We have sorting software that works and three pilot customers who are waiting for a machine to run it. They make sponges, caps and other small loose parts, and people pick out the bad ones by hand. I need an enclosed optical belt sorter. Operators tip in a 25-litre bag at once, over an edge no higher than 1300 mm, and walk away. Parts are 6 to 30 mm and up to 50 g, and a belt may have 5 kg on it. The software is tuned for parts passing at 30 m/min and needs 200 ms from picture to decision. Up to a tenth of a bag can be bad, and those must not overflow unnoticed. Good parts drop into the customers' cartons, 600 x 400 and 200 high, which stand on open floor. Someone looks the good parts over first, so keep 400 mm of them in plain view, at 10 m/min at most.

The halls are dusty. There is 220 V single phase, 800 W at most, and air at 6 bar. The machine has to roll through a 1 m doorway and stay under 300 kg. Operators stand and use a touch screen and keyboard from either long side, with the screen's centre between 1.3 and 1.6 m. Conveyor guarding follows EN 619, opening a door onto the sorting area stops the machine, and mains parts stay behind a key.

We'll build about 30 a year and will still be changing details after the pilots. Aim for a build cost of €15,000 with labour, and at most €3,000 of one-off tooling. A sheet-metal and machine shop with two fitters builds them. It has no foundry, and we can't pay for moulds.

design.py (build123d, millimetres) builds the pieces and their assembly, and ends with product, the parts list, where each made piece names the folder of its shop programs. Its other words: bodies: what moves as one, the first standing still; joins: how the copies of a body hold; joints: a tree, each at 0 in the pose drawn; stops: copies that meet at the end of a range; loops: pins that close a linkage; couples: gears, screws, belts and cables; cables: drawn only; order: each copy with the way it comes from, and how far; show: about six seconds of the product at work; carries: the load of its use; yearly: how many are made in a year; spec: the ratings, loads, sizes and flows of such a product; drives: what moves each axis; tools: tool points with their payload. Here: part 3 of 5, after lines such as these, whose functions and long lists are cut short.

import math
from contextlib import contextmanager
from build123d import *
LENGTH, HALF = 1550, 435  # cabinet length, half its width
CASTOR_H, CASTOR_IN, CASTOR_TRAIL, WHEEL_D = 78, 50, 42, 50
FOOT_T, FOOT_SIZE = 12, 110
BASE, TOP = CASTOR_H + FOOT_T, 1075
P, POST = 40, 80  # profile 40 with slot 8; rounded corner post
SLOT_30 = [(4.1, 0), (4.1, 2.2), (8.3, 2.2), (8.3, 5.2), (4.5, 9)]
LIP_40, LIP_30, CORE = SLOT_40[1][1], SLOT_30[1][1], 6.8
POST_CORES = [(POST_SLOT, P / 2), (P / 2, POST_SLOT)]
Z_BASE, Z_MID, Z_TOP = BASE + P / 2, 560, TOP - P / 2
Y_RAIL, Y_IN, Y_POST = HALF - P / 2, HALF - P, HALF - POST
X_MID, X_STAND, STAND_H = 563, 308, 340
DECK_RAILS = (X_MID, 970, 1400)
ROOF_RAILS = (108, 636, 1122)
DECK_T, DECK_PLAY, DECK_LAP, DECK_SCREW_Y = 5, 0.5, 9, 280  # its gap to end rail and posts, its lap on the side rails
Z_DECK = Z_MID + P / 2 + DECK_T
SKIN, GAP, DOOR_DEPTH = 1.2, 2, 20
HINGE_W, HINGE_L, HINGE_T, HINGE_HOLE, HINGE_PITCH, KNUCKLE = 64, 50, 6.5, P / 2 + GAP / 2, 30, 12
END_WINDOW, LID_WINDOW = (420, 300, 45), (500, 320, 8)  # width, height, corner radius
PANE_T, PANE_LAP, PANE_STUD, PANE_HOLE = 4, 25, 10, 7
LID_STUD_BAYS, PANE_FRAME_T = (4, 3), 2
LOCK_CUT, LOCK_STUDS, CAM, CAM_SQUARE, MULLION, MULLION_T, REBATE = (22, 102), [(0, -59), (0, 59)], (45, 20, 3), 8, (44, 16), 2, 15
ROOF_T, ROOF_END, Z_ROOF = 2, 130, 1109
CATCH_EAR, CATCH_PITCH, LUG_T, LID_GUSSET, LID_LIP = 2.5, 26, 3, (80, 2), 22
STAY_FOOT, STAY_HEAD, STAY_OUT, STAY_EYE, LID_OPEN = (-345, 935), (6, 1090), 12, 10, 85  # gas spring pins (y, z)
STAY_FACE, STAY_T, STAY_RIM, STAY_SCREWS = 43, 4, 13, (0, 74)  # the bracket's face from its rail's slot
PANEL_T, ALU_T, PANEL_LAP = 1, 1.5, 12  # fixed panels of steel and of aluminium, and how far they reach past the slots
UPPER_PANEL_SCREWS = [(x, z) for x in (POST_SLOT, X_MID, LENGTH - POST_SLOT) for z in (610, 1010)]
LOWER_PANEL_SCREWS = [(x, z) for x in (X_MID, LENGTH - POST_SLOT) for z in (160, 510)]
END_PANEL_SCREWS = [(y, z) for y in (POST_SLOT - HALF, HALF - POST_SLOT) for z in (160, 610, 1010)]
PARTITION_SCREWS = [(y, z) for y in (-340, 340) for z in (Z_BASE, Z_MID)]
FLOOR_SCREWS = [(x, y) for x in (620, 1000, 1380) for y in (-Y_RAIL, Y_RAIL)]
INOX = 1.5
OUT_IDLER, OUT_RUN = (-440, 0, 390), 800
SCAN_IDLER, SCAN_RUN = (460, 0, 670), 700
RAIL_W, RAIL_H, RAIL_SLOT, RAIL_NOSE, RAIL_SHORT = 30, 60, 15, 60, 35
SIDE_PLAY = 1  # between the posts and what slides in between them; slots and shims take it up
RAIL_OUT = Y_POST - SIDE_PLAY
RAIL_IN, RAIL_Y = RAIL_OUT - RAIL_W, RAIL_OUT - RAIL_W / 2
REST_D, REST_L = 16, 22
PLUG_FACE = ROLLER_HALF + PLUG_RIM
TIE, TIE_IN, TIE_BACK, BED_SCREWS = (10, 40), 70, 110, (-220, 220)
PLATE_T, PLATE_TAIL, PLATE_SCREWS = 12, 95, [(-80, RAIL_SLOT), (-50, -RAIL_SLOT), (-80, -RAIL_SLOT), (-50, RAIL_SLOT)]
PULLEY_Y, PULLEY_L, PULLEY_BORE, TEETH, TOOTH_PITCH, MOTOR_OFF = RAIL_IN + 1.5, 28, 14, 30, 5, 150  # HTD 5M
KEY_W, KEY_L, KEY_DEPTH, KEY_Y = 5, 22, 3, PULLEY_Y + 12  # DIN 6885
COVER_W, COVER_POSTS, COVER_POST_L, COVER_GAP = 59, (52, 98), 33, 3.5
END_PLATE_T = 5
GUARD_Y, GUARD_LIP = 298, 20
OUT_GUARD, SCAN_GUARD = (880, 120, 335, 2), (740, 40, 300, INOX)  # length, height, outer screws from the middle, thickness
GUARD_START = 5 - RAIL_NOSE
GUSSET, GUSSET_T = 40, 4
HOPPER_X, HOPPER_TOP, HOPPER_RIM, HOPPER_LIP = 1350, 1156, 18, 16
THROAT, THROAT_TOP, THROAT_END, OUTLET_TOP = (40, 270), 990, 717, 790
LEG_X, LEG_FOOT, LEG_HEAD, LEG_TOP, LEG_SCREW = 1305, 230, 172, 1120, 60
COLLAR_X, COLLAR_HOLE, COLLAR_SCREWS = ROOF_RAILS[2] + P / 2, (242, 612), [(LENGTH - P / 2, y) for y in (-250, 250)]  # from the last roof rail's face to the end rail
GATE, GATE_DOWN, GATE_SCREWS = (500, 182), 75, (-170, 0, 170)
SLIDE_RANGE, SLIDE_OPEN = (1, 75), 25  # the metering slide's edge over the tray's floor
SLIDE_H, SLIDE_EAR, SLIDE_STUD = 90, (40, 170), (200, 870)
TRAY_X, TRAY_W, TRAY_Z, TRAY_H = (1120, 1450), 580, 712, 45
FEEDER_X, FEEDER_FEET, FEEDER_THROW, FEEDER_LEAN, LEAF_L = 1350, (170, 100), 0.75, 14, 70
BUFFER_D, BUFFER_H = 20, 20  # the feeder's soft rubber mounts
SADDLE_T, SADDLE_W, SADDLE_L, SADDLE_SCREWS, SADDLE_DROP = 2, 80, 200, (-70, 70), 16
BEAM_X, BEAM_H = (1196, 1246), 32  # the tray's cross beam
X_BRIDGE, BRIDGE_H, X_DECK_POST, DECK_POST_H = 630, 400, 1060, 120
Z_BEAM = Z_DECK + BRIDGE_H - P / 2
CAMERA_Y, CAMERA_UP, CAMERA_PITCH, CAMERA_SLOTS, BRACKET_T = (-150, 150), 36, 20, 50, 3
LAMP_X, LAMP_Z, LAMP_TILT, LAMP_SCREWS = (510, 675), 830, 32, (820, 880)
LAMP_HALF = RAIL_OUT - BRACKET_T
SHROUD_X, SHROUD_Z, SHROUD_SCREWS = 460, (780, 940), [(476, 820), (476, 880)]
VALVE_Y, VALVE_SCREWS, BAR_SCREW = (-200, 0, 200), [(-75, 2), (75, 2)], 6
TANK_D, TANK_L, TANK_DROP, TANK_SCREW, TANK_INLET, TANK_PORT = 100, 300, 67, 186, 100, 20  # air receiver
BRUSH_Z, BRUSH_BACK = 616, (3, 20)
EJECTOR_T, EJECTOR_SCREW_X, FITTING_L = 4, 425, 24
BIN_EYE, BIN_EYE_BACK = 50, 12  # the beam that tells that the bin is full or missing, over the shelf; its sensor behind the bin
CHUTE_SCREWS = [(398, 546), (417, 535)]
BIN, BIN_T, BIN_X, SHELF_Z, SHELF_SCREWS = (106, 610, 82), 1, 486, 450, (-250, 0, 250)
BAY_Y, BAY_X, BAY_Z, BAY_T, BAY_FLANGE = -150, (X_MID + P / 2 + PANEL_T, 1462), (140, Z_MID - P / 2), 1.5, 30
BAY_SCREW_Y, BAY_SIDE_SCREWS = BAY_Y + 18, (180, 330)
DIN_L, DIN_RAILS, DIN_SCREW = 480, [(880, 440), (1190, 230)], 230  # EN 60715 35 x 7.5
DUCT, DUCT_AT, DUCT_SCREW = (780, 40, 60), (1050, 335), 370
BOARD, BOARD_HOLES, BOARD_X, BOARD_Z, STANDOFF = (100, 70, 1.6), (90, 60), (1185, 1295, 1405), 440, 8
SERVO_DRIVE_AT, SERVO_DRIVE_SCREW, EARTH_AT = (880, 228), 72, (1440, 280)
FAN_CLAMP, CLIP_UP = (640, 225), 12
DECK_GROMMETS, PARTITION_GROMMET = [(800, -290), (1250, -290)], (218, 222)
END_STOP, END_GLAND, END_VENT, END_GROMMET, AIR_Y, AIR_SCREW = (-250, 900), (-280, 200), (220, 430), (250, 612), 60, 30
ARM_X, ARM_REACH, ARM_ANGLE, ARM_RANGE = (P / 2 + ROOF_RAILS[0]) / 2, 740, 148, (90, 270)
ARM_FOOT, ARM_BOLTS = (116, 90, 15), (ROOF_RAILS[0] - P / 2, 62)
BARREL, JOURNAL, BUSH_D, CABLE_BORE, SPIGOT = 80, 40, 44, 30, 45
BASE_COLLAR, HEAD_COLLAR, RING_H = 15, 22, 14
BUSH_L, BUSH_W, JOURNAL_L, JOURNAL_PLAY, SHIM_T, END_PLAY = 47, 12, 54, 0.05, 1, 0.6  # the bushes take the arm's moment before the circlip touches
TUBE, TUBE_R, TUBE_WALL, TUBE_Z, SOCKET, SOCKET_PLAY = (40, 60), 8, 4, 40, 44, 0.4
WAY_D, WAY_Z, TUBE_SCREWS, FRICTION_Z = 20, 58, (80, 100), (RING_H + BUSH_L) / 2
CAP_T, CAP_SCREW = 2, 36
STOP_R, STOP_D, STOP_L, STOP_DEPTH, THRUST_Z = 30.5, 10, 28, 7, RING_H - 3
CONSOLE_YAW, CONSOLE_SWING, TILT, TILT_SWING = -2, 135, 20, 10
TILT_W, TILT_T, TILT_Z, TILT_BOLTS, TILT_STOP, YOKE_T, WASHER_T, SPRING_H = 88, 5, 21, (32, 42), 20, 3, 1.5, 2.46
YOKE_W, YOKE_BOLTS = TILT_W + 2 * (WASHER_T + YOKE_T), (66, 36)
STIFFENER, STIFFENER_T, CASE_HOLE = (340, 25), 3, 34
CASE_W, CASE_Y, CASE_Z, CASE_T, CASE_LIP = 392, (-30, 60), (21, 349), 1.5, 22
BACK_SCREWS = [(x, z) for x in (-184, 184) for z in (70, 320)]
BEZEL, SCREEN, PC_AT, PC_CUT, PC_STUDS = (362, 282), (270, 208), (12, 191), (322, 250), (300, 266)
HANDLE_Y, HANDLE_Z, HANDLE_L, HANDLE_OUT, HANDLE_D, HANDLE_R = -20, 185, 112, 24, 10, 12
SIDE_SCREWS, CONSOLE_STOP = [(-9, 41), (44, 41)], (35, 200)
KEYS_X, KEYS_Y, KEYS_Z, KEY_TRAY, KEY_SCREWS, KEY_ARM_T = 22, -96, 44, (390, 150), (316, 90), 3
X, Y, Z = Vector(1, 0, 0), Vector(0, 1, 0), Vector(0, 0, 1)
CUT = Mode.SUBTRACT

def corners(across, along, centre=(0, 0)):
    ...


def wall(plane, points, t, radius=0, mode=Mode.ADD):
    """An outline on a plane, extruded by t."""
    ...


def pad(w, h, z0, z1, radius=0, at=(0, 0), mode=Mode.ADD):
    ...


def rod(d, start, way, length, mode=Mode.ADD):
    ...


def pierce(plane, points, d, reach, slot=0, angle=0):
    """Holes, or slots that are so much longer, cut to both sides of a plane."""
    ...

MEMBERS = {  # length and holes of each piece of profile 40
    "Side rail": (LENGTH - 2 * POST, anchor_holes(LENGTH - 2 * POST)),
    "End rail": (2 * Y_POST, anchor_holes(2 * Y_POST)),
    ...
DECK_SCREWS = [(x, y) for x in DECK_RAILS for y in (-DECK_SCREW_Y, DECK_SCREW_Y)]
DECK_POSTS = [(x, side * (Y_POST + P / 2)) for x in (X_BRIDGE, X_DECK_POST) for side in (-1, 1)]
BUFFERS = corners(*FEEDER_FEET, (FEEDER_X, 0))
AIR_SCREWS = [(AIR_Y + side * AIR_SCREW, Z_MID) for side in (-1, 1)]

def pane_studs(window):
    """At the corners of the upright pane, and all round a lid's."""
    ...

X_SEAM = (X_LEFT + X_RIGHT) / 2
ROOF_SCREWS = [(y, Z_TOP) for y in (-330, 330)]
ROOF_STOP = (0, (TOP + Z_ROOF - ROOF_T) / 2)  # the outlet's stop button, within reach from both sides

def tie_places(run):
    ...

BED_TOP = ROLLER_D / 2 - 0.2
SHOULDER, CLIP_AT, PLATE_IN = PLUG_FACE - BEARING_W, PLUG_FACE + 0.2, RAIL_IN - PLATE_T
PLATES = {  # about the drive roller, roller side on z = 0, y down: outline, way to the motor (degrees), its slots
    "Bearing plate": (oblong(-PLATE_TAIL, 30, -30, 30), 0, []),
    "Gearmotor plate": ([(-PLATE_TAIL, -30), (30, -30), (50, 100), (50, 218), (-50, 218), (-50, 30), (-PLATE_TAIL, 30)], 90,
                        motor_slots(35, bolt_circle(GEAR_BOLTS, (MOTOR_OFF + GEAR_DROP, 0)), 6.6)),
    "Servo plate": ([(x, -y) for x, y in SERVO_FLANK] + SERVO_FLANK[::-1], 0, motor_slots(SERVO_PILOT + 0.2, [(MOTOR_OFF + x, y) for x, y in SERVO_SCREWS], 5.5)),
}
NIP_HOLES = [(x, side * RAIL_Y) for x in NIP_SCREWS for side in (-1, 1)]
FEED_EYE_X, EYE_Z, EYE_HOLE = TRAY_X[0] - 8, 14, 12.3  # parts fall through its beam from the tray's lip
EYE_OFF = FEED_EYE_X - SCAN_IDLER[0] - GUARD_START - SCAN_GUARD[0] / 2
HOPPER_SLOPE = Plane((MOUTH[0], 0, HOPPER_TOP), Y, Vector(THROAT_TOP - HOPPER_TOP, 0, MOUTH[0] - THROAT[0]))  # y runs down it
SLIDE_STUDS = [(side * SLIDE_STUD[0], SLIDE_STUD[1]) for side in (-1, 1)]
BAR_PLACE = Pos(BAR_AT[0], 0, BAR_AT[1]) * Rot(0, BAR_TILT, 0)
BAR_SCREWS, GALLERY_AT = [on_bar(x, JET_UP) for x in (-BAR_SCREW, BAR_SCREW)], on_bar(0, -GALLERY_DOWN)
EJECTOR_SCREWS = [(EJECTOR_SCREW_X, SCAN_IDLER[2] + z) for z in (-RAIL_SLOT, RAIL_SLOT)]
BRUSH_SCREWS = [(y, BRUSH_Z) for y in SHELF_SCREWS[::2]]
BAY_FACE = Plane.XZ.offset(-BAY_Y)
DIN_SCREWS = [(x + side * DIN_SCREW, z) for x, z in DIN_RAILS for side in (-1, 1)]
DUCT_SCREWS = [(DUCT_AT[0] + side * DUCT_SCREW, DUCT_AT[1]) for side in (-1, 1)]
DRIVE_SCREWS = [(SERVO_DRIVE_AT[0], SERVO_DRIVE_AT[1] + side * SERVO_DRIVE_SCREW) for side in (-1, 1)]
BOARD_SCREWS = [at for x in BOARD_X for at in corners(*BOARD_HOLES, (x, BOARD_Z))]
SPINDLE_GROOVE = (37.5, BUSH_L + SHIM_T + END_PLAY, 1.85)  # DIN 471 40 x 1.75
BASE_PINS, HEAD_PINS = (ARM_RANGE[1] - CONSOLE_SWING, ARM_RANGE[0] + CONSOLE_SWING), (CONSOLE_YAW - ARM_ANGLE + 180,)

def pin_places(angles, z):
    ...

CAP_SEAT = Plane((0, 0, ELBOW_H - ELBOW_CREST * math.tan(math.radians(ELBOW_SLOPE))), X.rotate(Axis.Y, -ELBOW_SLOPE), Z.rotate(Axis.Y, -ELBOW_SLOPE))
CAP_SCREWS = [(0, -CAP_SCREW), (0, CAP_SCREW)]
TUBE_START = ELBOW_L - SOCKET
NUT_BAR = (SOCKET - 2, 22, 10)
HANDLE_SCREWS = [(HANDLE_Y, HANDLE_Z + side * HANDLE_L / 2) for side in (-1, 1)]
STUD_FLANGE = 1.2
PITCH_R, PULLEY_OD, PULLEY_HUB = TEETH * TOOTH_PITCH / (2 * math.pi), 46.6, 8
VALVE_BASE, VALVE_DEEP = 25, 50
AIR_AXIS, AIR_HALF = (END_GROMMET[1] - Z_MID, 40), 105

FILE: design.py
def make_air_unit():
    up, out = AIR_AXIS
    with BuildPart() as unit:
        pad(84, up + 32, 0, SKIN, 3, (0, up / 2 + 4))
        pad(40, 30, SKIN, out, at=(0, up))
        rod(18, (-AIR_HALF, up, out), X, 2 * AIR_HALF)
        for x, d, high in ((-66, 26, 38), (-22, 32, 70), (22, 24, 56), (66, 28, 62)):  # shut-off, regulator, pressure switch, dump valve
            pad(42, 40, out - 20, out + 20, 4, (x, up))
            rod(d, (x, up, out), Y, high)
        rod(34, (0, up, out), -Y, 110)  # filter bowl
        rod(40, (-22, up, out + 20), Z, 16)  # gauge
        rod(6, (-AIR_HALF, up, out), X, 2 * AIR_HALF, CUT)
        pierce(Plane.XY, [(-AIR_SCREW, 0), (AIR_SCREW, 0)], 6, SKIN)
    return unit.part


def make_din_rail():
    half = [(13.5, 0), (13.5, 6.5), (17.5, 6.5), (17.5, 7.5), (12.5, 7.5), (12.5, 1)]
    with BuildPart() as rail:
        wall(Plane.YZ.offset(-DIN_L / 2), half + [(-y, z) for y, z in half[::-1]], DIN_L)
        pierce(Plane.XY, [(-DIN_SCREW, 0), (DIN_SCREW, 0)], 6.2, 1, 6)
    return rail.part


def make_duct():
    with BuildPart() as duct:
        pad(*DUCT[:2], 0, DUCT[2])
        pad(DUCT[0], DUCT[1] - 3, 2, DUCT[2] - 2, mode=CUT)
        with BuildSketch(Plane.XY.offset(8)):
            with GridLocations(20, 0, DUCT[0] // 20 - 1, 1):
                Rectangle(8, DUCT[1])
        extrude(amount=DUCT[2] - 14, mode=CUT)
        pierce(Plane.XY, [(-DUCT_SCREW, 0), (DUCT_SCREW, 0)], 6, 2, 6)
        pierce(Plane.XY.offset(DUCT[2]), [(-DUCT_SCREW, 0), (DUCT_SCREW, 0)], 12, 2)
    return duct.part


DIN_FOOT = [(17.6, 1), (17.6, 3.5), (16.9, 6.4), (17.6, 6.4), (17.6, 7.5)]  # its sprung hooks catch under the rail's brims
DEVICES = {  # rail, places along it, width, height, depth
    "Power supply": (0, [700], 63, 125, 113), "Network switch": (0, [760], 30, 115, 70), "PLC": (0, [860], 150, 90, 83),
    "Safety relay": (0, [960], 45, 100, 114), "Contactor": (0, [1020, 1080], 45, 77, 86), "Inverter": (1, [1020], 68, 128, 110),
    "Feeder controller": (1, [1100], 60, 110, 95), "Terminal row": (1, [1240], 170, 60, 62), "Breaker": (1, [1380], 54, 82, 70),
    "Supply terminal": (1, [1339], 26, 60, 50),
}


def make_device(name):
    w, h, d = DEVICES[name][2:]
    poles = int(w // 12)
    with BuildPart() as device:
        pad(w, h, 1, d - 8)
        pad(w, h - 30, d - 8, d)
        wall(Plane.YZ.offset(-w / 2), DIN_FOOT + [(-y, z) for y, z in DIN_FOOT[::-1]], w, mode=CUT)
        pierce(Plane.XY.offset(d - 8), [((k - (poles - 1) / 2) * 11, side * (h / 2 - 7)) for k in range(poles) for side in (-1, 1)], 5, 3)
    return device.part


SERVO_DRIVE = (45, 126, 120)


def make_servo_drive():
    with BuildPart() as drive:
        pad(SERVO_DRIVE[0], 2 * SERVO_DRIVE_SCREW + 14, 0, 3, 3)
        pad(*SERVO_DRIVE[:2], 3, SERVO_DRIVE[2], 2)
        pierce(Plane.XY, [(0, -SERVO_DRIVE_SCREW), (0, SERVO_DRIVE_SCREW)], 6, 3)
    return drive.part


GLASS_LAP = 3  # under the bezel


def make_panel_pc():
    with BuildPart() as pc:
        pad(*BEZEL, 0, 6, 5)
        chamfer(pc.faces().sort_by(Axis.Z)[-1].edges(), 1.5)
        pad(PC_CUT[0] - 2, PC_CUT[1] - 2, -42, 0, 3)
        pad(*SCREEN, 1, 6, mode=CUT)
        pad(*(side + 2 * GLASS_LAP + 3 for side in SCREEN), 1, 3.5, mode=CUT)
        pad(20, 80, 4.5, 6, 2, (162, -27), CUT)  # key and port strip
        pad(14, 40, 5.2, 6, 2, (162, 60), CUT)
        for at in corners(*PC_STUDS):
            rod(4, (*at, 0), -Z, 10)
    return pc.part


def make_screen():
    with BuildPart() as glass:
        pad(*(side + 2 * GLASS_LAP for side in SCREEN), 1, 3)
    return glass.part


def make_power_key():
    with BuildPart() as key:
        pad(18, 20, 4.5, 7, 2, (162, -56))
    return key.part


def make_keyboard():
    with BuildPart() as keys:
        pad(KEY_TRAY[0] - 8, KEY_TRAY[1] - 8, 0, 13, 4)
        with BuildSketch(Plane.XY.offset(13)):
            with GridLocations(19, 20, 19, 6):
                Rectangle(16, 17)
        extrude(amount=4)
        pierce(Plane.XY, corners(*KEY_SCREWS, (-KEYS_X, 0)), 5, 9)
    return keys.part


def make_cable_clamp():
    with BuildPart() as clamp:
        pad(28, 28, 0, 3.5, 3)
        rod(18, (0, -5, CLIP_UP), Y, 10)
        rod(14.4, (0, -5, CLIP_UP), Y, 10, CUT)
    return clamp.part


# The P-clips that hold the mains conduit
P_CLIP_D = 10  # diameter of the cable, pipe or hose that it holds
P_CLIP_W = 12  # width of the steel band
P_CLIP_T = 0.8  # thickness of the band
P_CLIP_LINER = 1.5  # thickness of the rubber under the band
P_CLIP_BEND = 1.5  # inner radius of the upper leg's bend
P_CLIP_HOLE = 5.3  # screw hole
P_CLIP_HX = 13.0  # from the bundle's axis to the screw
P_CLIP_END = 19.0  # from the bundle's axis to the legs' end
P_CLIP_RUN = 5.34  # straight rubber on the lower leg
P_CLIP_ARC = 285  # how far the rubber goes round the loop
P_CLIP_WIDE = 14.4  # width over the rubber

def make_p_clip_band():
    r, b = P_CLIP_D / 2 + P_CLIP_LINER + P_CLIP_T / 2, P_CLIP_BEND + P_CLIP_T / 2  # to the middle of the band: the loop, the upper leg's bend
    zl, zu = r + P_CLIP_T / 2, 1.5 * P_CLIP_T + 0.2
    fall = math.asin((zl - zu - b) / (r + b))
    xb = (r + b) * math.cos(fall)
    deg = math.degrees(fall)
    with BuildPart() as band:
        with BuildLine(Plane.XZ) as path:
            Line((P_CLIP_END, P_CLIP_T / 2), (0, P_CLIP_T / 2))
            CenterArc((0, zl), r, -90, -270 - deg)
            CenterArc((xb, zu + b), b, 180 - deg, 90 + deg)
            Line((xb, zu), (P_CLIP_END, zu))
        with BuildSketch(Plane(origin=(P_CLIP_END, 0, P_CLIP_T / 2), x_dir=(0, 1, 0), z_dir=(-1, 0, 0))):
            Rectangle(P_CLIP_W, P_CLIP_T)
        sweep(path=path.line)
        with Locations((P_CLIP_HX, 0)):
            Cylinder(P_CLIP_HOLE / 2, 10, mode=Mode.SUBTRACT)
        fillet(band.edges().filter_by(Axis.Z).group_by(Axis.X)[-1], 0.4 * P_CLIP_W)  # the legs' rounded ends
    return band.part


def make_p_clip_liner():
    r = P_CLIP_D / 2 + P_CLIP_LINER  # the band's inside
    zl = r + P_CLIP_T
    with BuildPart() as liner:
        with BuildSketch(Plane.YZ) as channel:  # a channel that grips the band's edges
            with Locations((0, (P_CLIP_T + P_CLIP_LINER - 0.8) / 2)):
                Rectangle(P_CLIP_WIDE, P_CLIP_T + P_CLIP_LINER + 0.8)
            with Locations((0, P_CLIP_T / 2)):
                Rectangle(P_CLIP_W + 0.1, P_CLIP_T + 0.1, mode=Mode.SUBTRACT)
            with Locations((0, -0.5)):
                Rectangle(P_CLIP_W - 4, 1.2, mode=Mode.SUBTRACT)
        extrude(amount=P_CLIP_RUN)
        revolve(channel.sketch, axis=Axis((0, 0, zl), (0, 1, 0)), revolution_arc=P_CLIP_ARC)
        split(bisect_by=Plane.XY)  # the screw presses the lips flat on the face below
    return liner.part


P_CLIP_UP, P_CLIP_GRIP = P_CLIP_D / 2 + P_CLIP_LINER + P_CLIP_T, 2 * P_CLIP_T + 0.2


LUG_L = 13


def make_earth_lug(d=4, wide=8):
    with BuildPart() as lug:
        pad(LUG_L + wide, wide, 0, 0.8, 3.5, (LUG_L / 2, 0))
        pierce(Plane.XY, [(0, 0)], d + 0.3, 1)
    return lug.part

# ---------------------------------------------------------------- where each copy goes, in the order of assembly

PLACES, BODIES = {}, {"frame": []}
JOINS, JOINTS, STOPS, LOOPS, COUPLES, ORDER = [], [], [], [], [], []
BENCHES = [ORDER]


def spot(origin, z=Z, x=None):
    return Plane(origin=Vector(origin), x_dir=x, z_dir=z).location


def axis(at, name="z_dir"):
    return getattr(Plane(at), name)


def put(piece, at, body="frame"):
    """One more copy of a piece; gives its name."""
    PLACES.setdefault(piece, []).append(at)
    BODIES.setdefault(body, []).append(f"{piece}-{len(PLACES[piece])}")
    return BODIES[body][-1]


def step(names, way, travel, then=None, **more):
    """They come in along way; then: the move that brings them there from the open."""
    route = {"from": list(way), "travel": travel} if then is None else {"path": [list(way * travel), list(then)]}
    BENCHES[-1].append({"put": names, **route, **more})
    return names


def fit(piece, at, way, travel=40, body="frame", then=None):
    return step([put(piece, at, body)], way, travel, then)[0]


def fit_all(piece, seats, lift=0, body="frame", travel=30, then=None):
    """Copies that stand so far above parallel seats, and come in along their axes."""
    return step([put(piece, seat * Pos(0, 0, lift), body) for seat in seats], axis(seats[0]), travel, then)


def join(kind, names, other):
    JOINS.extend([name, other, kind] for name in names)


def seats_on(at, points, turn=0, flip=False):
    """Seats at points of a face; their x lies along the slot under them."""
    at = at.location if isinstance(at, Plane) else at
    return [at * Pos(*point) * Rot(180 * flip, 0, turn) for point in points]


def hammer_nuts(piece, seats, lip=LIP_40, then=None):
    for seat in seats:
        step([put(piece, seat * Pos(0, 0, -lip))], axis(seat), 15, then, turn={"at": list(seat.position), "axis": list(axis(seat)), "angle": 90})
    return seats


def clinch(seats, sheet, body="frame", then=None):
    join("press", fit_all("Clinch nut", seats, 0, body, 4, then), sheet)


def joint(name, moves, at, way, on="frame", kind="hinge", **more):
    JOINTS.append({"name": name, "type": kind, "on": on, "moves": moves, "at": list(at), "axis": list(way), **more})


def stop(name, values, *pair):
    STOPS.extend({"joint": name, "at": value, "between": list(pair)} for value in values)


@contextmanager
def bench(name, way, travel, then=None):
    """What is fitted inside is built aside, and goes in as one."""
    BENCHES.append([])
    yield
    ORDER.append({"group": name, "steps": BENCHES.pop()})
    step(["@" + name], way, travel, then)


DECK_ENTRIES = ("Left deck grommet", "Right deck grommet")
ANCHORS, SLOTTED = [], []  # each anchor pin with the point that it grips; each slotted member with its box


def slotted(name, at, low, high):
    SLOTTED.append((name, Plane(at), low, high))
    return name


def member(piece, start, way, face, ends=2, under_arm=False):
    """A profile with an anchor connector in its ends; their barrels go in from face."""
    at, length = spot(start, way, face), MEMBERS[piece][0]
    name = slotted(fit(piece, at, Z), at, (-P / 2, -P / 2, 0), (P / 2, P / 2, length))
    for side in (-1, 1) if under_arm else ():
        fit("Slot nut", spot((start[0], side * ARM_BOLTS[1] / 2, TOP - LIP_40), Z, Y * side), Y * side, Y_IN)
    for end in (at, at * Pos(0, 0, length) * Rot(180, 0, 0))[:ends]:
        barrel, pin = fit("Anchor barrel", end, face), fit("Anchor pin", end, -axis(end))
        join("clamp", [name, pin], barrel)
        ANCHORS.append((pin, (end * Pos(0, 0, -LIP_40)).position))
    return name


def corner(end, side):
    """A corner of the plan, with x and y along its two faces."""
    inward = (X * (1 - 2 * end), -Y * side)
    return spot((end * LENGTH, side * HALF, BASE), Z, inward[0] if inward[0].cross(inward[1]).Z > 0 else inward[1])


def lay_frame():
    for side, word in ((-1, "front"), (1, "rear")):
        with bench(f"{word} side", Y * side, 50):
            for z, post in ((Z_BASE, "Lower post"), (Z_MID, "Upper post"), (Z_TOP, None)):
                with bench(f"{word} rail {z:.0f}", X, X_MID):
                    member("Side rail", (POST, side * Y_RAIL, z), X, -Y * side)
                if post:
                    with bench(f"{word} {post.lower()}", -X, X_MID):
                        member(post, (X_MID, side * Y_RAIL, z + P / 2), Z, -X)
    for z, places in ((Z_BASE, (X_STAND, X_MID)), (Z_MID, DECK_RAILS), (Z_TOP, ROOF_RAILS)):
        for x in places[::-1]:
            with bench(f"cross rail {x} {z:.0f}", -X, x):
                member("Cross rail", (x, -Y_IN, z), Y, X if z == Z_TOP else -X, under_arm=x == ROOF_RAILS[0])
                for side in (-1, 1) if x == X_STAND else ():
                    with bench(f"stand post {side}", Y * side, 50):
                        member("Stand post", (x, side * (Y_POST + P / 2), BASE + P), Z, Y * side, 1)
    seats = hammer_nuts("Hammer nut M6", seats_on(Pos(0, 0, Z_DECK - DECK_T), DECK_SCREWS, 90))
    deck = fit("Deck", Pos(0, 0, Z_DECK - DECK_T), X, 950)
    fit_all("Screw M6x16", seats, DECK_T)
    for piece, at in zip(DECK_ENTRIES, DECK_GROMMETS):
        join("snap", fit_all(piece, [Pos(*at, Z_DECK - DECK_T)]), deck)
    for end, levels in ((0, (Z_BASE, Z_TOP)), (1, (Z_BASE, Z_MID, Z_TOP))):
        with bench(f"end frame {end}", Z, TOP):
            for side in (-1, 1):
                slotted(fit("Corner post", corner(end, side), Z, TOP), corner(end, side), (0, 0, 0), (POST, POST, TOP - BASE))
                for z in levels if side < 0 else ():
                    with bench(f"end rail {end} {z:.0f}", Z, TOP + P - z):
                        member("End rail", (P / 2 + end * (LENGTH - P), -Y_POST, z), Y, X * (1 - 2 * end), under_arm=(end, z) == (0, Z_TOP))


def lay_castors():
    for k, (end, side) in enumerate((end, side) for end in (0, 1) for side in (-1, 1)):
        foot, swivel, wheel = corner(end, side) * Pos(0, 0, -FOOT_T), f"castor {k + 1}", f"castor wheel {k + 1}"
        fit("Foot plate", foot, -Z, 20)
        fit_all("Foot screw", seats_on(foot, POST_CORES, flip=True))
        at = Pos((foot * Pos(CASTOR_IN, CASTOR_IN, -CASTOR_H)).position) * Rot(0, 0, 50 * side)
        step([put("Castor stem", at), put("Castor body", at, swivel), put("Castor thumbwheel", at, swivel), put("Castor pad", at, swivel), put("Castor wheel", at, wheel)], -Z, 20)
        joint(swivel, swivel, at.position + Z * 70, Z)
        joint(wheel, wheel, (at * Pos(CASTOR_TRAIL, 0, WHEEL_D / 2)).position, axis(at, "y_dir"), swivel)


def earth_stud(seat, sheet, body="frame"):
    join("weld", fit_all("Weld stud", [seat], 0, body), sheet)
    earth_lug([seat], STUD_FLANGE, body)


def panel(piece, at, seats, t=PANEL_T, way=None, travel=40):
    """A fixed panel; those round the mains gear have their own earth."""
    hammer_nuts("Hammer nut M5", seats)
    way = way or axis(seats[0])
    if piece in EARTHS:
        with bench(piece.lower(), way, travel):
            sheet = fit(piece, at, way)
            earth_stud(EARTHS[piece], sheet)
    else:
        sheet = fit(piece, at, way, travel)
    fit_all("Screw M5x10", seats, t)
    return sheet


def lay_stay_brackets():
    for rail in ROOF_RAILS[:2]:
        foot = spot((rail + STAY_FACE, *STAY_FOOT), X, Y)
        seats = hammer_nuts("Hammer nut M6", [spot((rail, STAY_FOOT[0] + y, TOP - P), -Z, Y) for y in STAY_SCREWS])
        with bench(f"stay bracket {rail}", -Z, 40):
            clinch([foot * Pos(0, 0, -STAY_T) * Rot(180, 0, 0)], fit("Stay bracket", foot, X))
        fit_all("Screw M6x12", seats, STAY_T)


def lay_bridge():
    with bench("camera bridge", Y, 2 * HALF):
        for side in (-1, 1):
            at = Pos(X_BRIDGE, side * (Y_POST + P / 2), Z_DECK)
            slotted(fit("Bridge post", at, -Z, 60), at, (-P / 2, -P / 2, 0), (P / 2, P / 2, BRIDGE_H))
            if side < 0:
                with bench("camera beam", Z, 60):
                    member("End rail", (X_BRIDGE, -Y_POST, Z_BEAM), Y, X)
    for side in (-1, 1):
        fit("Deck post", Pos(X_DECK_POST, side * (Y_POST + P / 2), Z_DECK), Y * side, 100)
    fit_all("Screw M8x20", seats_on(Pos(0, 0, Z_DECK - DECK_T), DECK_POSTS, flip=True))
    for y in CAMERA_Y:
        at = spot((X_BRIDGE - P / 2, y, Z_BEAM), -X, -Y)
        seats = hammer_nuts("Hammer nut M6", seats_on(at, [(-CAMERA_SLOTS / 2, 0), (CAMERA_SLOTS / 2, 0)]))
        with bench(f"camera {y}", -X, 40):
            fit("Camera plate", at, -X)
            fit("Camera", at * Pos(0, CAMERA_UP, BRACKET_T), -X)
            fit_all("Screw M3x8", seats_on(at, [(0, CAMERA_UP + side * CAMERA_PITCH / 2) for side in (-1, 1)], flip=True))
        fit_all("Screw M6x12", seats, BRACKET_T)
    seats = {side: hammer_nuts("Hammer nut M6", [spot((X_BRIDGE, side * Y_POST, z), -Y * side, Z) for z in LAMP_SCREWS]) for side in (-1, 1)}
    with bench("lamps", -X, 200):
        shroud = fit("Lamp shroud", Pos(), Z)
        for side in (-1, 1):
            clinch([spot((x, side * (LAMP_HALF - INOX), z), -Y * side) for x, z in SHROUD_SCREWS], shroud)
            fit("Lamp bracket", Plane.XZ.offset(LAMP_HALF if side < 0 else -RAIL_OUT).location, Y * side)
            fit_all("Screw M5x10", [spot((x, side * RAIL_OUT, z), Y * side) for x, z in SHROUD_SCREWS])
    for side in (-1, 1):
        step([put("Lamp shim", seat) for seat in seats[side]], X, 80)
        fit_all("Screw M6x12", seats[side], SIDE_PLAY + BRACKET_T)
    for at in LAMPS:
        fit("LED bar", at, -Z, 80)
    for side in (-1, 1):
        fit_all("Screw M6x12", [spot((x, side * RAIL_OUT, LAMP_Z), Y * side) for x in LAMP_X])


def bearing(at, inner, outer):
    """A 6002 that comes in along z of its place, each ring on its own body."""
    return step([put("Bearing inner ring", at, inner), put("Bearing outer ring", at, outer)], axis(at), 60)


def lay_conveyor(word, idler, run, plate, motor):
    """A belt conveyor, built up on its rear rail; the belt slips on before the front rail closes it."""
    o, low = Vector(idler), word.lower()
    idle, roller, rotor = f"{low} idler", f"{low} roller", f"{low} motor"
    rear = spot(o + (run, PLATE_IN, 0), Y, X)
    drive = rear * Rot(0, 0, PLATES[plate][1])
    shaft_at, motor_at = drive * Pos(0, 0, -PLATE_IN), drive * Pos(MOTOR_OFF, 0, 0)
    geared = motor == "Gearmotor"

    def side_frame(side):
        with bench(f"{low} rail {side}", Y * side, 60):
            fit(f"{word} rail", spot(o + (-RAIL_NOSE, side * RAIL_Y, 0), X, Y * side), Z)
            seats = hammer_nuts("Rail nut", [spot(o + (run + x, side * RAIL_IN, z), -Y * side, X) for x, z in PLATE_SCREWS], LIP_30)
            fit(plate if side > 0 else "Bearing plate", spot(o + (run, side * PLATE_IN, 0), Y * side, X), -Y * side)
            fit_all("Screw M6x20", seats, PLATE_T)

    def tie_screws(side):
        fit_all("Screw M5x35", [spot(o + (x, side * (RAIL_OUT - SLOT_30[-1][1]), z), Y * side) for x in tie_places(run) for z in (-RAIL_SLOT, RAIL_SLOT)], travel=50)

    side_frame(1)
    step([put("Cross tie", Pos(o + X * x)) for x in tie_places(run)], -Y, 40)
    tie_screws(1)
    fit(f"{word} bed", spot(o + (sum(tie_places(run)) / 2, 0, BED_TOP), -Z, X), Z, 60)
    for end, x in zip((-1, 1), tie_places(run)):
        fit_all("Screw M5x10", [spot(o + (x + end * TIE[0] / 2, y, 0), X * end) for y in BED_SCREWS], SKIN)
    with bench(idle, -Y, 40):
        idler_tube = fit("Roller tube", spot(o, Y, X), Z, body=idle)
        plugs = {side: fit("Idler plug", spot(o + Y * side * PLUG_FACE, -Y * side, X), Y * side, body=idle) for side in (-1, 1)}
        join("press", plugs.values(), idler_tube)
        axle = fit("Idler axle", spot(o, Y, X), Y, 2 * Y_POST)
        for side in (-1, 1):
            join("press", bearing(spot(o + Y * side * SHOULDER, Y * side, X), "frame", idle)[1:], plugs[side])
            join("snap", [fit("Axle circlip", spot(o + Y * side * CLIP_AT, Y * side, X), Y * side, 50)], axle)
    with bench(roller, -Y, 50):
        drive_tube = fit("Roller tube", shaft_at, Z, body=roller)
        hubs = [fit("Drive hub", spot(o + (run, -PLUG_FACE, 0), Y, X), -Y, body=roller)]
        shaft = fit("Drive shaft", shaft_at, Y, 2 * Y_POST, roller)
        hubs.append(fit("Drive hub", spot(o + (run, PLUG_FACE, 0), -Y, X), Y, 70, roller))
        for other in (drive_tube, shaft):
            join("press", hubs, other)
        for side in (-1, 1):
            join("press", bearing(spot(o + (run, side * PLATE_IN, 0), Y * side, X), roller, "frame")[:1], shaft)
        fit("Key", shaft_at * Pos(0, 0, KEY_Y), axis(shaft_at, "x_dir"), 10, roller)
    belt = fit(f"{word} belt", Pos(o), -Y, 2 * Y_POST)
    side_frame(-1)
    tie_screws(-1)
    step([put(motor, motor_at), put(f"{motor} shaft", motor_at, rotor)], -Y, 50)
    fit_all("Screw M6x20" if geared else "Screw M5x20", seats_on(drive, [at for at, _ in PLATES[plate][2][1:]]), PLATE_T)
    pulleys = []
    for at, body, bore in ((drive, roller, PULLEY_BORE), (motor_at, rotor, 15 if geared else PULLEY_BORE)):
        at = at * Pos(0, 0, PULLEY_Y - PLATE_IN)
        pulleys.append(fit(f"Pulley bore {bore}", at, Y, 40, body))
        fit_all("Pulley set screw with thread lock", [at * Pos(0, bore / 2, PULLEY_HUB / 2) * Rot(-90, 0, 0)], 8, body, 12)
    toothed = put("Timing belt", drive * Pos(MOTOR_OFF / 2, 0, PULLEY_Y - PLATE_IN + (PULLEY_L + PULLEY_HUB) / 2))
    BENCHES[-1].append({"put": [toothed], "in_place": "wound"})  # an endless belt, slipped on with the pulleys and tensioned by the motor's slots
    length, _, screw, t = OUT_GUARD if geared else SCAN_GUARD
    for side in (-1, 1):
        at = spot(o + (GUARD_START + length / 2, 0, RAIL_H / 2), Z, X * side)
        seats = hammer_nuts("Rail nut", seats_on(at, [(x, RAIL_Y) for x in (-screw, 0, screw)]), LIP_30)
        fit(f"{word} guard", at, Z)
        if geared and side < 0:
            fit_all("Guard bolt", [seats.pop(0)], t)
        fit_all("Screw M6x10", seats, t)
        if not geared:
            light_barrier(at * Pos(side * EYE_OFF, GUARD_Y + t, EYE_Z) * Rot(-90, 0, 0), t)
    for body, at in ((rotor, motor_at.position), (roller, shaft_at.position), (idle, o)):
        joint(body, body, at, -Y)
    COUPLES.append({"follows": roller, "drive": rotor, "between": pulleys, "belt": toothed})
    COUPLES.append({"follows": idle, "drive": roller, "between": [idler_tube, drive_tube], "belt": belt})
    return drive


def light_barrier(at, t, piece="Light barrier"):
    fit(piece, at, axis(at), 20)
    fit("Sensor nut", at * Rot(180, 0, 0) * Pos(0, 0, t), -axis(at), 20)


def tensioners(idler, under=0):
    for side in (-1, 1):
        at, inward = spot(Vector(idler) + (-RAIL_NOSE - under, side * RAIL_Y, 0), -X, Y), -Y * side * 80
        fit("Tension plate", at, -X, 20, then=inward)
        fit_all("Screw M8x20", seats_on(at, [(0, -RAIL_SLOT), (0, RAIL_SLOT)]), END_PLATE_T, then=inward)
        fit_all("Tension screw", [at], END_PLATE_T, travel=85, then=inward)


def mount_conveyor(drive, z, posts):
    """Gussets to the posts (each given by the x of a face and the way it looks), then the drive's cover."""
    for x, way in posts:
        for side in (-1, 1):
            on_post = hammer_nuts("Hammer nut M6", [spot((x, side * (Y_POST + P / 2), z + dz), X * way, Z) for dz in (-RAIL_SLOT, RAIL_SLOT)])
            on_rail = hammer_nuts("Rail nut", [spot((x + way * P / 2, side * RAIL_OUT, z + dz), Y * side, X) for dz in (-RAIL_SLOT, RAIL_SLOT)], LIP_30)
            fit("Gusset", spot((x, side * RAIL_OUT, z), Z * way * side, X * way), Y * side, 90)
            for seats in (on_post, on_rail):
                fit_all("Screw M6x12", seats, GUSSET_T, travel=14)
    fit_all("Cover post", seats_on(drive, [(x, 0) for x in COVER_POSTS]), PLATE_T)
    top = drive * Pos(0, 0, PLATE_T + COVER_POST_L + SKIN)
    fit("Drive cover", top * Pos(MOTOR_OFF / 2, 0, 0) * Rot(180, 0, 0), Y)
    fit_all("Screw M5x10", seats_on(top, [(x, 0) for x in COVER_POSTS]))


def rests(nut, seats, lip=LIP_40):
    fit_all("Conveyor rest", hammer_nuts(nut, seats, lip))
    fit_all("Screw M6x30", seats, REST_L, travel=40)


def lay_conveyors():
    """The inspection conveyor slides in on four rests until two more, under its rails, meet the first pair: so it comes back to its place after a change of belt."""
    under = SCAN_IDLER[2] - RAIL_H / 2
    for side in (-1, 1):
        rests("Hammer nut M6", [spot((x, side * Y_POST, under - REST_D / 2), -Y * side, Z) for x in (X_BRIDGE, X_DECK_POST)])
    with bench("inspection conveyor", -X, 1400):
        drive = lay_conveyor("Inspection", SCAN_IDLER, SCAN_RUN, "Servo plate", "Servo")
        tensioners(SCAN_IDLER)
        rests("Rail nut", [spot((X_BRIDGE - REST_D, side * RAIL_Y, under), -Z, X) for side in (-1, 1)], LIP_30)
    mount_conveyor(drive, SCAN_IDLER[2], [(X_BRIDGE + P / 2, 1), (X_DECK_POST - P / 2, -1)])
    brush = spot((X_MID - P / 2 - INOX, 0, 0), -X, -Y)  # it wipes the cameras' background, and the dust falls into the bin
    fit("Belt brush", brush, -X, 200)
    fit_all("Screw M5x10", seats_on(brush, BRUSH_SCREWS), BRUSH_BACK[0])
    with bench("discharge conveyor", -X, 480):
        drive = lay_conveyor("Discharge", OUT_IDLER, OUT_RUN, "Gearmotor plate", "Gearmotor")
        nip = Pos(OUT_IDLER) * Pos(OUT_RUN, 0, -RAIL_H / 2)
        seats = hammer_nuts("Rail nut", seats_on(nip, NIP_HOLES, flip=True), LIP_30)
        fit("Nip guard", nip, -Z, 65)
        fit_all("Screw M6x10", seats, ALU_T)
        with bench("hood", -X, 120):
            hood = fit("Hood", Pos(), Z)
            join("weld", [fit("Hood funnel", Pos(), -Z)], hood)  # TIG
        tensioners(OUT_IDLER, INOX)
    mount_conveyor(drive, OUT_IDLER[2], [(0, -1), (X_STAND - P / 2, -1)])


def lay_ejector():
    outside = RAIL_OUT + EJECTOR_T
    seats = {side: hammer_nuts("Rail nut", [spot((x, side * RAIL_OUT, z), Y * side, X) for x, z in EJECTOR_SCREWS], LIP_30) for side in (-1, 1)}
    with bench("ejector", -X, 120):
        fit("Nozzle bar", BAR_PLACE, Z)
        fit_all("Valve block", VALVES)
        fit_all("Screw M5x35", [seat for at in VALVES for seat in seats_on(at, VALVE_SCREWS)], VALVE_BASE, travel=45)
        for side in (-1, 1):
            fit("Ejector plate", Plane.XZ.offset(RAIL_OUT if side < 0 else -outside).location, Y * side, 30)
            fit_all("Screw M6x16", [spot((x, side * outside, z), Y * side) for x, z in BAR_SCREWS])
            fit_all("Air fitting", [spot((GALLERY_AT[0], side * RAIL_OUT, GALLERY_AT[1]), Y * side)])
        with bench("splitter", -Z, 100):
            chute = fit("Splitter chute", Pos(), Z)
            for side in (-1, 1):
                clinch([spot((x, side * (RAIL_OUT - INOX), z), -Y * side) for x, z in CHUTE_SCREWS], chute)
        for side in (-1, 1):
            fit_all("Screw M5x10", [spot((x, side * outside, z), Y * side) for x, z in CHUTE_SCREWS])
    for side in (-1, 1):
        fit_all("Screw M6x12", seats[side], EJECTOR_T)
    seats = hammer_nuts("Hammer nut M6", seats_on(TANK, [(-TANK_SCREW, 0), (TANK_SCREW, 0)]))
    fit_all("Air receiver", [TANK])
    fit_all("Screw M6x12", seats, 4)


def lay_rejects():
    for piece, seats in (("Bin shelf", [spot((X_MID, y, Z_MID - P / 2), -Z, Y) for y in SHELF_SCREWS]),
                         ("Reject chute", [spot((X_MID - P / 2, y, Z_MID), -X, Y) for y in SHELF_SCREWS[::2]])):
        hammer_nuts("Hammer nut M5", seats)
        with bench(piece.lower(), axis(seats[0]), 30):
            sheet = fit(piece, Pos(), Z)
            if piece == "Bin shelf":
                light_barrier(BIN_SENSOR, INOX, "Bin sensor")
            else:
                clinch(seats_on(Plane.YZ.offset(X_MID - P / 2), BRUSH_SCREWS), sheet)
        fit_all("Screw M5x10", seats, INOX)
    with bench("reject bin", -Y, 760):
        drawer = fit("Reject bin", Pos(BIN_X, 0, SHELF_Z), Z, body="reject bin")
        join("glue", fit_all("Reflector", [spot((BIN_X, BIN_T - BIN[1] / 2, SHELF_Z + BIN_EYE), Y, X)], 0, "reject bin"), drawer)  # self-adhesive
    joint("reject bin", "reject bin", (BIN_X, 0, SHELF_Z), -Y, kind="slide", range=[0, 760], comes_out=True)
    stop("reject bin", [0], "Reject bin-1", "Bin shelf-1")


def lay_feeder():
    base, screw = Pos(FEEDER_X, 0, Z_DECK + BUFFER_H), "Feeder screw with thread lock"
    with bench("feeder", Z, BEAM_H, X * 450):
        unit = step([put("Feeder base", base), put("Feeder armature", base, "feed tray")], Z, 40)
        step([put("Rubber mount", Pos(x, y, Z_DECK)) for x, y in BUFFERS], -Z, 20)
        fit_all(screw, seats_on(base, corners(*FEEDER_FEET)), 6)
        with bench("tray", Z, 40):
            tray = fit("Feed tray", Pos(0, 0, TRAY_Z), Z, body="feed tray")
            saddle = fit("Tray saddle", Pos(FEEDER_X, 0, TRAY_Z), -Z, body="feed tray")
            join("weld", [saddle], tray)  # spot welds
            join("weld", [tray, saddle], fit("Tray beam", Pos(0, 0, TRAY_Z), -Z, body="feed tray"))  # TIG, as are the tray's corners
        for side in (-1, 1):
            fit_all(screw, [spot((FEEDER_X + x, side * SADDLE_W / 2, TRAY_Z - SADDLE_DROP), Y * side) for x in SADDLE_SCREWS], SADDLE_T, "feed tray")
    fit_all(screw, seats_on(Pos(0, 0, Z_DECK - DECK_T), BUFFERS, flip=True))
    joint("feed tray", "feed tray", (FEEDER_X, 0, TRAY_Z - 28), -X.rotate(Axis.Y, FEEDER_LEAN), kind="slide", range=[-FEEDER_THROW, FEEDER_THROW])
    stop("feed tray", [-FEEDER_THROW, FEEDER_THROW], *unit)
    rows = [hammer_nuts("Hammer nut M5", row) for row in (seats_on(Plane.YZ.offset(COLLAR_X), ROOF_SCREWS), seats_on(Pos(0, 0, TOP), COLLAR_SCREWS, 90))]
    fit("Hopper collar", Pos(), Z)
    for row, then in zip(rows, (-Z * 120, None)):  # the flange's screws come in below the rails, by the open sides
        fit_all("Screw M5x10", row, ALU_T, then=then)
    legs = [Pos(LEG_X, 0, 0) * Rot(0, 0, turn) for turn in (90, -90)]
    seats = hammer_nuts("Hammer nut M5", [Pos(LEG_X + x, y, TOP) for x, y in corners(2 * LEG_SCREW, 2 * Y_RAIL)])
    with bench("hopper", Z, 400):
        at = Pos(HOPPER_X, 0, 0)
        walls = [fit("Hopper gate wall", at, X)]
        sides = [fit("Hopper side", at * Rot(0, 0, 90 * side), Y * side) for side in (1, -1)]
        outlet = spot((HOPPER_X - THROAT[0], 0, 0), -X, -Y)
        with bench("outlet wall", -X, 40):
            walls.append(fit("Hopper wall", at * Rot(0, 0, 180), -X))
            studs = step([put("Slide stud", seat) for seat in seats_on(outlet, SLIDE_STUDS)], X, 20)
            join("press", studs, walls[1])
        for sheet, leg in zip(sides, legs):
            join("weld", [*walls, fit("Hopper leg", leg, axis(leg, "x_dir"))], sheet)  # TIG
        slope, holes = at * HOPPER_SLOPE.location, [(y, GATE_DOWN) for y in GATE_SCREWS]
        clinch(seats_on(slope * Pos(0, 0, -INOX), holes, flip=True), walls[0])
        fit("Hopper gate", slope * Pos(0, GATE_DOWN, 0), axis(slope), 20)
        fit_all("Screw M5x6", seats_on(slope, holes), INOX)
        edge = outlet * Pos(0, TRAY_Z + INOX + SLIDE_OPEN, INOX)
        slide = fit("Metering slide", edge, -X, 20, "metering slide")
        nuts = fit_all("Wing nut", seats_on(outlet, SLIDE_STUDS), 2 * INOX)
    fit_all("Screw M5x10", seats, INOX)
    span = [opening - SLIDE_OPEN for opening in SLIDE_RANGE]
    joint("metering slide", "metering slide", (outlet * Pos(0, SLIDE_STUD[1], INOX)).position, Z, kind="slide", range=span, holds_by=[nuts[0], slide])
    stop("metering slide", span, studs[0], slide)


def lay_bay():
    face = Plane.YZ.offset(X_MID + P / 2)
    partition = panel("Partition", face.location, seats_on(face, PARTITION_SCREWS), way=-Z, travel=500)
    fit_all("Frame earth lug", hammer_nuts("Hammer nut M5", [FRAME_EARTH]))  # its teeth cut through the anodising, as the anchors do between the profiles
    fit_all("Screw M5x10", [FRAME_EARTH], 0.8)
    join("snap", fit_all("Partition grommet", seats_on(face, [PARTITION_GROMMET])), partition)
    seats = hammer_nuts("Hammer nut M5", [spot((X_SEAM, -Y_IN, z), Y, X) for z in (Z_BASE, Z_MID)])
    fit("Mullion", Pos(X_SEAM, -Y_IN, 0), Y)
    fit_all("Screw M5x10", seats, MULLION_T)
    hammer_nuts("Hammer nut M5", [POST_CLIP * Rot(0, 0, 90)], then=-X * POST)
    p_clip(POST_CLIP, then=-X * POST)
    fit_all("Screw M5x10", [POST_CLIP], P_CLIP_GRIP, then=-X * POST)
    seats = hammer_nuts("Hammer nut M5", [spot((x, BAY_SCREW_Y, BAY_Z[1]), -Z, Y) for x in DECK_RAILS[1:]])
    with bench("control gear", Y, 600):
        plate, behind = fit("Mounting plate", Pos(), Z), BAY_FACE.offset(-BAY_T)
        clinch(seats_on(behind, DIN_SCREWS + DUCT_SCREWS + DRIVE_SCREWS, flip=True), plate)
        clinch([spot((BAY_X[0] + BAY_T, BAY_SCREW_Y, z), X) for z in BAY_SIDE_SCREWS], plate)
        join("press", fit_all("Board standoff", seats_on(behind, BOARD_SCREWS)), plate)
        join("press", fit_all("Stud", seats_on(behind, [EARTH_AT])), plate)
        earth_lug(seats_on(behind, [EARTH_AT]), BAY_T)
        rails = fit_all("DIN rail", seats_on(BAY_FACE, DIN_RAILS))
        fit_all("Wiring duct", seats_on(BAY_FACE, [DUCT_AT]))
        fit_all("Servo drive", seats_on(BAY_FACE, [SERVO_DRIVE_AT]))
        for points, grip in ((DIN_SCREWS, 1), (DUCT_SCREWS, 2), (DRIVE_SCREWS, 3)):
            fit_all("Screw M5x10", seats_on(BAY_FACE, points), grip, travel=80)
        for name, (row, places, *_) in DEVICES.items():
            join("snap", fit_all(name, seats_on(BAY_FACE, [(x, DIN_RAILS[row][1]) for x in places])), rails[row])
        fit_all("Valve board", seats_on(behind, [(x, BOARD_Z) for x in BOARD_X]), STANDOFF)
        fit_all("Screw M3x8", seats_on(behind, BOARD_SCREWS), STANDOFF + BOARD[2])
    fit_all("Screw M5x10", seats, BAY_T)
    fit_all("Screw M5x10", seats_on(face, [(BAY_SCREW_Y, z) for z in BAY_SIDE_SCREWS], flip=True), travel=70)


def p_clip(seat, body="frame", then=None):
    step([put(piece, seat * Pos(-P_CLIP_HX, 0, 0), body) for piece in ("P-clip band", "P-clip liner")], axis(seat), 20, then)


def earth_lug(seats, lift, body="frame"):
    fit_all("Earth lug", seats, lift, body)
    fit_all("Flange nut", seats, lift + 0.8, body)


def stop_button(at, t, body="frame"):
    fit("Emergency stop", at, axis(at), 50, body)
    fit("Stop button nut", at * Rot(180, 0, 0) * Pos(0, 0, t), -axis(at), 50, body)


def lay_panels():
    panel("Floor panel", Pos(0, 0, BASE - ALU_T), seats_on(Pos(0, 0, BASE), FLOOR_SCREWS, flip=True), ALU_T)
    for piece, screws, t in (("Upper panel", UPPER_PANEL_SCREWS, ALU_T), ("Lower panel", LOWER_PANEL_SCREWS, PANEL_T)):
        panel(piece, Plane.XZ.offset(-HALF - t).location, [spot((x, HALF, z), Y, Z) for x, z in screws], t)
    face = Plane.YZ.offset(LENGTH)
    air, seats = hammer_nuts("Hammer nut M5", seats_on(face, AIR_SCREWS)), hammer_nuts("Hammer nut M5", seats_on(face, END_PANEL_SCREWS, 90))
    with bench("end wall", X, 60):
        sheet = fit("End panel", face.location, X)
        earth_stud(EARTHS["End panel"], sheet)
        join("snap", fit_all("Outlet grille", seats_on(face, [END_VENT]), PANEL_T) + fit_all("Panel grommet", seats_on(face, [END_GROMMET])), sheet)
        fit_all("Cable gland", seats_on(face, [END_GLAND]), PANEL_T)
        fit_all("Gland nut", seats_on(face, [END_GLAND], flip=True))
        stop_button(face.location * Pos(*END_STOP, PANEL_T), PANEL_T)
    fit_all("Screw M5x10", seats, PANEL_T)
    fit_all("Air service unit", seats_on(face, [(AIR_Y, Z_MID)]), PANEL_T)
    fit_all("Screw M5x10", air, PANEL_T + SKIN)


def ring_and_pins(at, angles, spindle, body):
    pins = fit_all("Stop pin", seats_on(at, pin_places(angles, RING_H + STOP_DEPTH - 0.6)), -STOP_L, body)
    join("press", pins, spindle)
    fit("Thrust ring", at * Rot(0, 0, angles[0] - BASE_PINS[0]), axis(at), 60, body)
    return pins

def swivel(name, at, spindle, on, moves, span):
    """What closes a swivel once its spindle is in: shim, circlip, friction screw and cap."""
    inner = on if moves == "arm" else moves
    fit_all("Shim ring", [at], BUSH_L, inner, 50)
    join("snap", fit_all("Spindle circlip", [at], SPINDLE_GROOVE[1], inner, 50), spindle)
    brake = fit_all("Friction screw", [at * Pos(0, JOURNAL_PLAY - JOURNAL / 2, FRICTION_Z) * Rot(90, 0, 0)], 16, "arm")[0]
    cap = at * CAP_SEAT.location
    fit_all("Elbow cap", [cap], 0, "arm")
    fit_all("Screw M3x8", seats_on(cap, CAP_SCREWS), CAP_T, "arm")
    joint(name, moves, at.position, Z, on, range=span, holds_by=[brake, spindle])


def lay_arm():
    seats = hammer_nuts("Hammer nut M5", seats_on(Plane.YZ.offset(ROOF_END - ROOF_T), ROOF_SCREWS))
    bolts = seats_on(Pos(ARM_X, 0, TOP), corners(*ARM_BOLTS))
    join("glue", fit_all("Cable clamp", [ARM_CLAMP]), holder(ARM_CLAMP.position + Z))  # by its adhesive pad
    fit_all("Roof spacer", bolts)
    with bench("roof", Z, 80):
        roof = fit("Roof plate", Pos(), Z)
        join("weld", [fit("Roof skirt", Pos(), -Z)], roof)  # TIG, ground flush
        stop_button(spot((0, *ROOF_STOP), -X), ROOF_T)
    fit_all("Screw M5x10", seats, ROOF_T)
    with bench("arm base", Z, 40):
        foot = fit("Arm foot", Pos(ARM_X, 0, Z_ROOF), Z)
        base = fit("Base spindle", Pos(INNER_ELBOW.position), Z)
        join("weld", [base], foot)  # TIG, inside the foot's bore
    fit_all("Arm bolt", bolts, Z_ROOF + ARM_FOOT[2] - TOP, travel=70)
    pins = ring_and_pins(Pos(INNER_ELBOW.position), BASE_PINS, base, "frame")
    with bench("arm", Z, 60):
        fit("Arm tube", INNER_ELBOW * Pos(TUBE_START, 0, TUBE_Z - SOCKET_PLAY / 2), Z, body="arm")
        elbows = []
        for at in (INNER_ELBOW, OUTER_ELBOW):
            floor = TUBE_Z - (SOCKET_PLAY + TUBE[1]) / 2 + TUBE_WALL
            fit("Nut bar", at * Pos(TUBE_START + 1, 0, floor + NUT_BAR[2] / 2), -axis(at, "x_dir"), 60, "arm")
            with bench(f"elbow {len(elbows) + 1}", -axis(at, "x_dir"), 60):
                elbows.append(fit("Elbow", at, Z, body="arm"))
                for z in (BUSH_L - BUSH_W, RING_H + 0.5):
                    join("press", [fit("Swivel bush", at * Pos(0, 0, z), -axis(at), 60, "arm")], elbows[-1])
            fit_all("Screw M8x25", seats_on(at, [(x, 0) for x in TUBE_SCREWS], flip=True), 0, "arm")
    span = [angle - ARM_ANGLE for angle in ARM_RANGE]
    swivel("arm swivel", INNER_ELBOW, base, "frame", "arm", span)
    for end, pin in zip(span, pins[::-1]):
        stop("arm swivel", [end], pin, elbows[0])
    with bench("head", Z, 60):
        head = fit("Console spindle", HEAD * Rot(180, 0, 0), Z, 60, "swivel head")
        pins = ring_and_pins(HEAD * Rot(180, 0, 0), HEAD_PINS, head, "swivel head")
    swivel("console swivel", OUTER_ELBOW, head, "arm", "swivel head", [-CONSOLE_SWING, CONSOLE_SWING])
    stop("console swivel", [-CONSOLE_SWING, CONSOLE_SWING], pins[0], elbows[1])
    fit("Tilt base", HEAD * Pos(0, 0, HEAD_COLLAR), Z, body="swivel head")
    fit_all("Screw M6x12", seats_on(HEAD, corners(*TILT_BOLTS)), HEAD_COLLAR + TILT_T, "swivel head")


def lay_console():
    body, across = "console", axis(CONSOLE, "x_dir")

    def sideways(side, x, points, at=CONSOLE):
        return [at * spot((side * x, y, z), X * side) for y, z in points]

    with bench("yoke", Z, 50):
        yoke = fit("Tilt yoke", CONSOLE, Z, body=body)
        clinch(seats_on(CONSOLE * Pos(0, 0, CASE_Z[0] - YOKE_T), corners(*YOKE_BOLTS), flip=True), yoke, body)
    fit("Tilt spacer", LEVEL * spot((TILT_T - TILT_W / 2, 0, 0), X), -axis(LEVEL, "y_dir"), 60, "swivel head")
    washers = step([put("Friction washer", sideways(side, TILT_W / 2, [(0, 0)], LEVEL)[0], "swivel head") for side in (-1, 1)], -axis(LEVEL, "y_dir"), 60)
    fit_all("Tilt bolt", sideways(-1, YOKE_W / 2, [(0, 0)]), 0, body, 120)
    for piece, lift in (("Spring washer", 0), ("Tilt nut", SPRING_H)):
        fit_all(piece, sideways(1, YOKE_W / 2, [(0, 0)]), lift, body)
    pin = fit_all("Tilt stop screw", sideways(-1, TILT_W / 2, [(-TILT_STOP, 0)], LEVEL), 0, "swivel head")[0]
    joint("console tilt", body, CONSOLE.position, -across, "swivel head", range=[-TILT_SWING, TILT_SWING], holds_by=[washers[0], yoke])
    stop("console tilt", [-TILT_SWING, TILT_SWING], pin, yoke)
    with bench("console case", axis(CONSOLE), 40):
        case = fit("Console case", CONSOLE, Z, body=body)
        join("weld", [fit("Console stiffener", CONSOLE, axis(CONSOLE, "y_dir"), 100, body)], case)  # spot welds
        join("snap", fit_all("Console grommet", [CONSOLE], CASE_Z[0], body, 40, axis(CONSOLE, "y_dir") * 100), case)
        for side in (-1, 1):
            clinch(sideways(-side, CASE_T - CASE_W / 2, SIDE_SCREWS), case, body, -across * side * 60)
            lip = CONSOLE * Plane.XZ.offset(CASE_T - CASE_Y[1]).location
            clinch(seats_on(lip, [at for at in BACK_SCREWS if at[0] * side > 0]), case, body, -across * side * 60)
        fit("Console handle", CONSOLE * spot((-CASE_W / 2, HANDLE_Y, HANDLE_Z), -X, Z), -across, body=body)
        fit_all("Screw M5x10", sideways(1, CASE_T - CASE_W / 2, HANDLE_SCREWS), 0, body, 80)
        stop_button(sideways(1, CASE_W / 2, [CONSOLE_STOP])[0], CASE_T, body)
    fit_all("Screw M5x10", seats_on(CONSOLE, corners(*YOKE_BOLTS)), CASE_Z[0] + CASE_T + STIFFENER_T, body)
    pc, *bonded = step([put(piece, PC, body) for piece in ("Panel PC", "Screen", "Power key")], axis(PC), 60)
    join("glue", bonded, pc)  # they come fitted in the bought unit
    fit_all("Flange nut", seats_on(PC, corners(*PC_STUDS), flip=True), CASE_T, body, 110)
    for side, piece in ((-1, "Left keyboard bracket"), (1, "Right keyboard bracket")):
        fit(piece, LEVEL, across * side, 60, body)
        fit_all("Screw M5x10", sideways(side, CASE_W / 2, SIDE_SCREWS), KEY_ARM_T, body)
    fit("Keyboard tray", LEVEL * Pos(KEYS_X, KEYS_Y, KEYS_Z), Z, body=body)
    fit("Keyboard", LEVEL * Pos(KEYS_X, KEYS_Y, KEYS_Z + SKIN), Z, body=body)
    fit_all("Screw M5x10", seats_on(LEVEL * Pos(0, KEYS_Y, KEYS_Z), corners(*KEY_SCREWS), flip=True), KEY_ARM_T, body)
    back = CONSOLE * Plane.XZ.offset(-CASE_Y[1] - SKIN).location
    fit("Console back", back, -axis(back), body=body)
    fit_all("Screw M5x10", seats_on(back, BACK_SCREWS, flip=True), 0, body)


@contextmanager
def hung(body, piece, at, hinges, catch, catch_at, opens=180, **more):
    """A door or lid: its catch goes on the frame, its fittings and hinges on the bench, then it is screwed to the frame."""
    def holes(side):
        return [seat for hinge in hinges for seat in seats_on(hinge, [(side * HINGE_HOLE, y * HINGE_PITCH / 2) for y in (-1, 1)], 90)]

    opening = axis(catch_at, "y_dir") * 70
    seats = hammer_nuts("Hammer nut M5", seats_on(catch_at, [(-CATCH_PITCH / 2, 0), (CATCH_PITCH / 2, 0)]), then=opening)
    magnet = fit(catch, catch_at, axis(catch_at, "z_dir" if catch == "Lid catch" else "y_dir"), 40)
    fit_all("Screw M5x10", seats, CATCH_EAR, travel=15, then=opening)
    hammer_nuts("Hammer nut M5", holes(-1))
    with bench(body, -axis(at), 70):
        sheet = fit(piece, at, Z, body=body)
        clinch([seat * Pos(0, 0, -SKIN) * Rot(180, 0, 0) for seat in holes(1)], sheet, body)
        yield sheet
        for hinge in hinges:
            leaves = step([put("Hinge door leaf", hinge, body), put("Hinge frame leaf", hinge)], axis(hinge), 20)
        fit_all("Hinge screw", holes(1), HINGE_T, body)
    fit_all("Hinge screw", holes(-1), HINGE_T)
    joint(body, body, (hinges[0] * Pos(0, 0, HINGE_T)).position, axis(at, "y_dir"), range=[0, opens], **more)
    stop(body, [0], sheet, magnet)
    if opens == 180:
        stop(body, [opens], *leaves)


def glaze(piece, window, at, sheet, body):
    """The door's pane stands on weld studs; a lid's pane lies in a frame on flush studs, which go in before the lid is coated."""
    seats = seats_on(at, pane_studs(window))
    if window == END_WINDOW:
        join("weld", fit_all("Weld stud", seats, SKIN, body), sheet)
    else:
        join("press", fit_all("Lid stud", seats, 0, body), sheet)
    fit_all(piece, [at], SKIN, body)
    if window == LID_WINDOW:
        fit_all("Window frame", [at], SKIN + PANE_T, body)
    fit_all("Flange nut", seats, SKIN + PANE_T + PANE_FRAME_T * (window == LID_WINDOW), body)
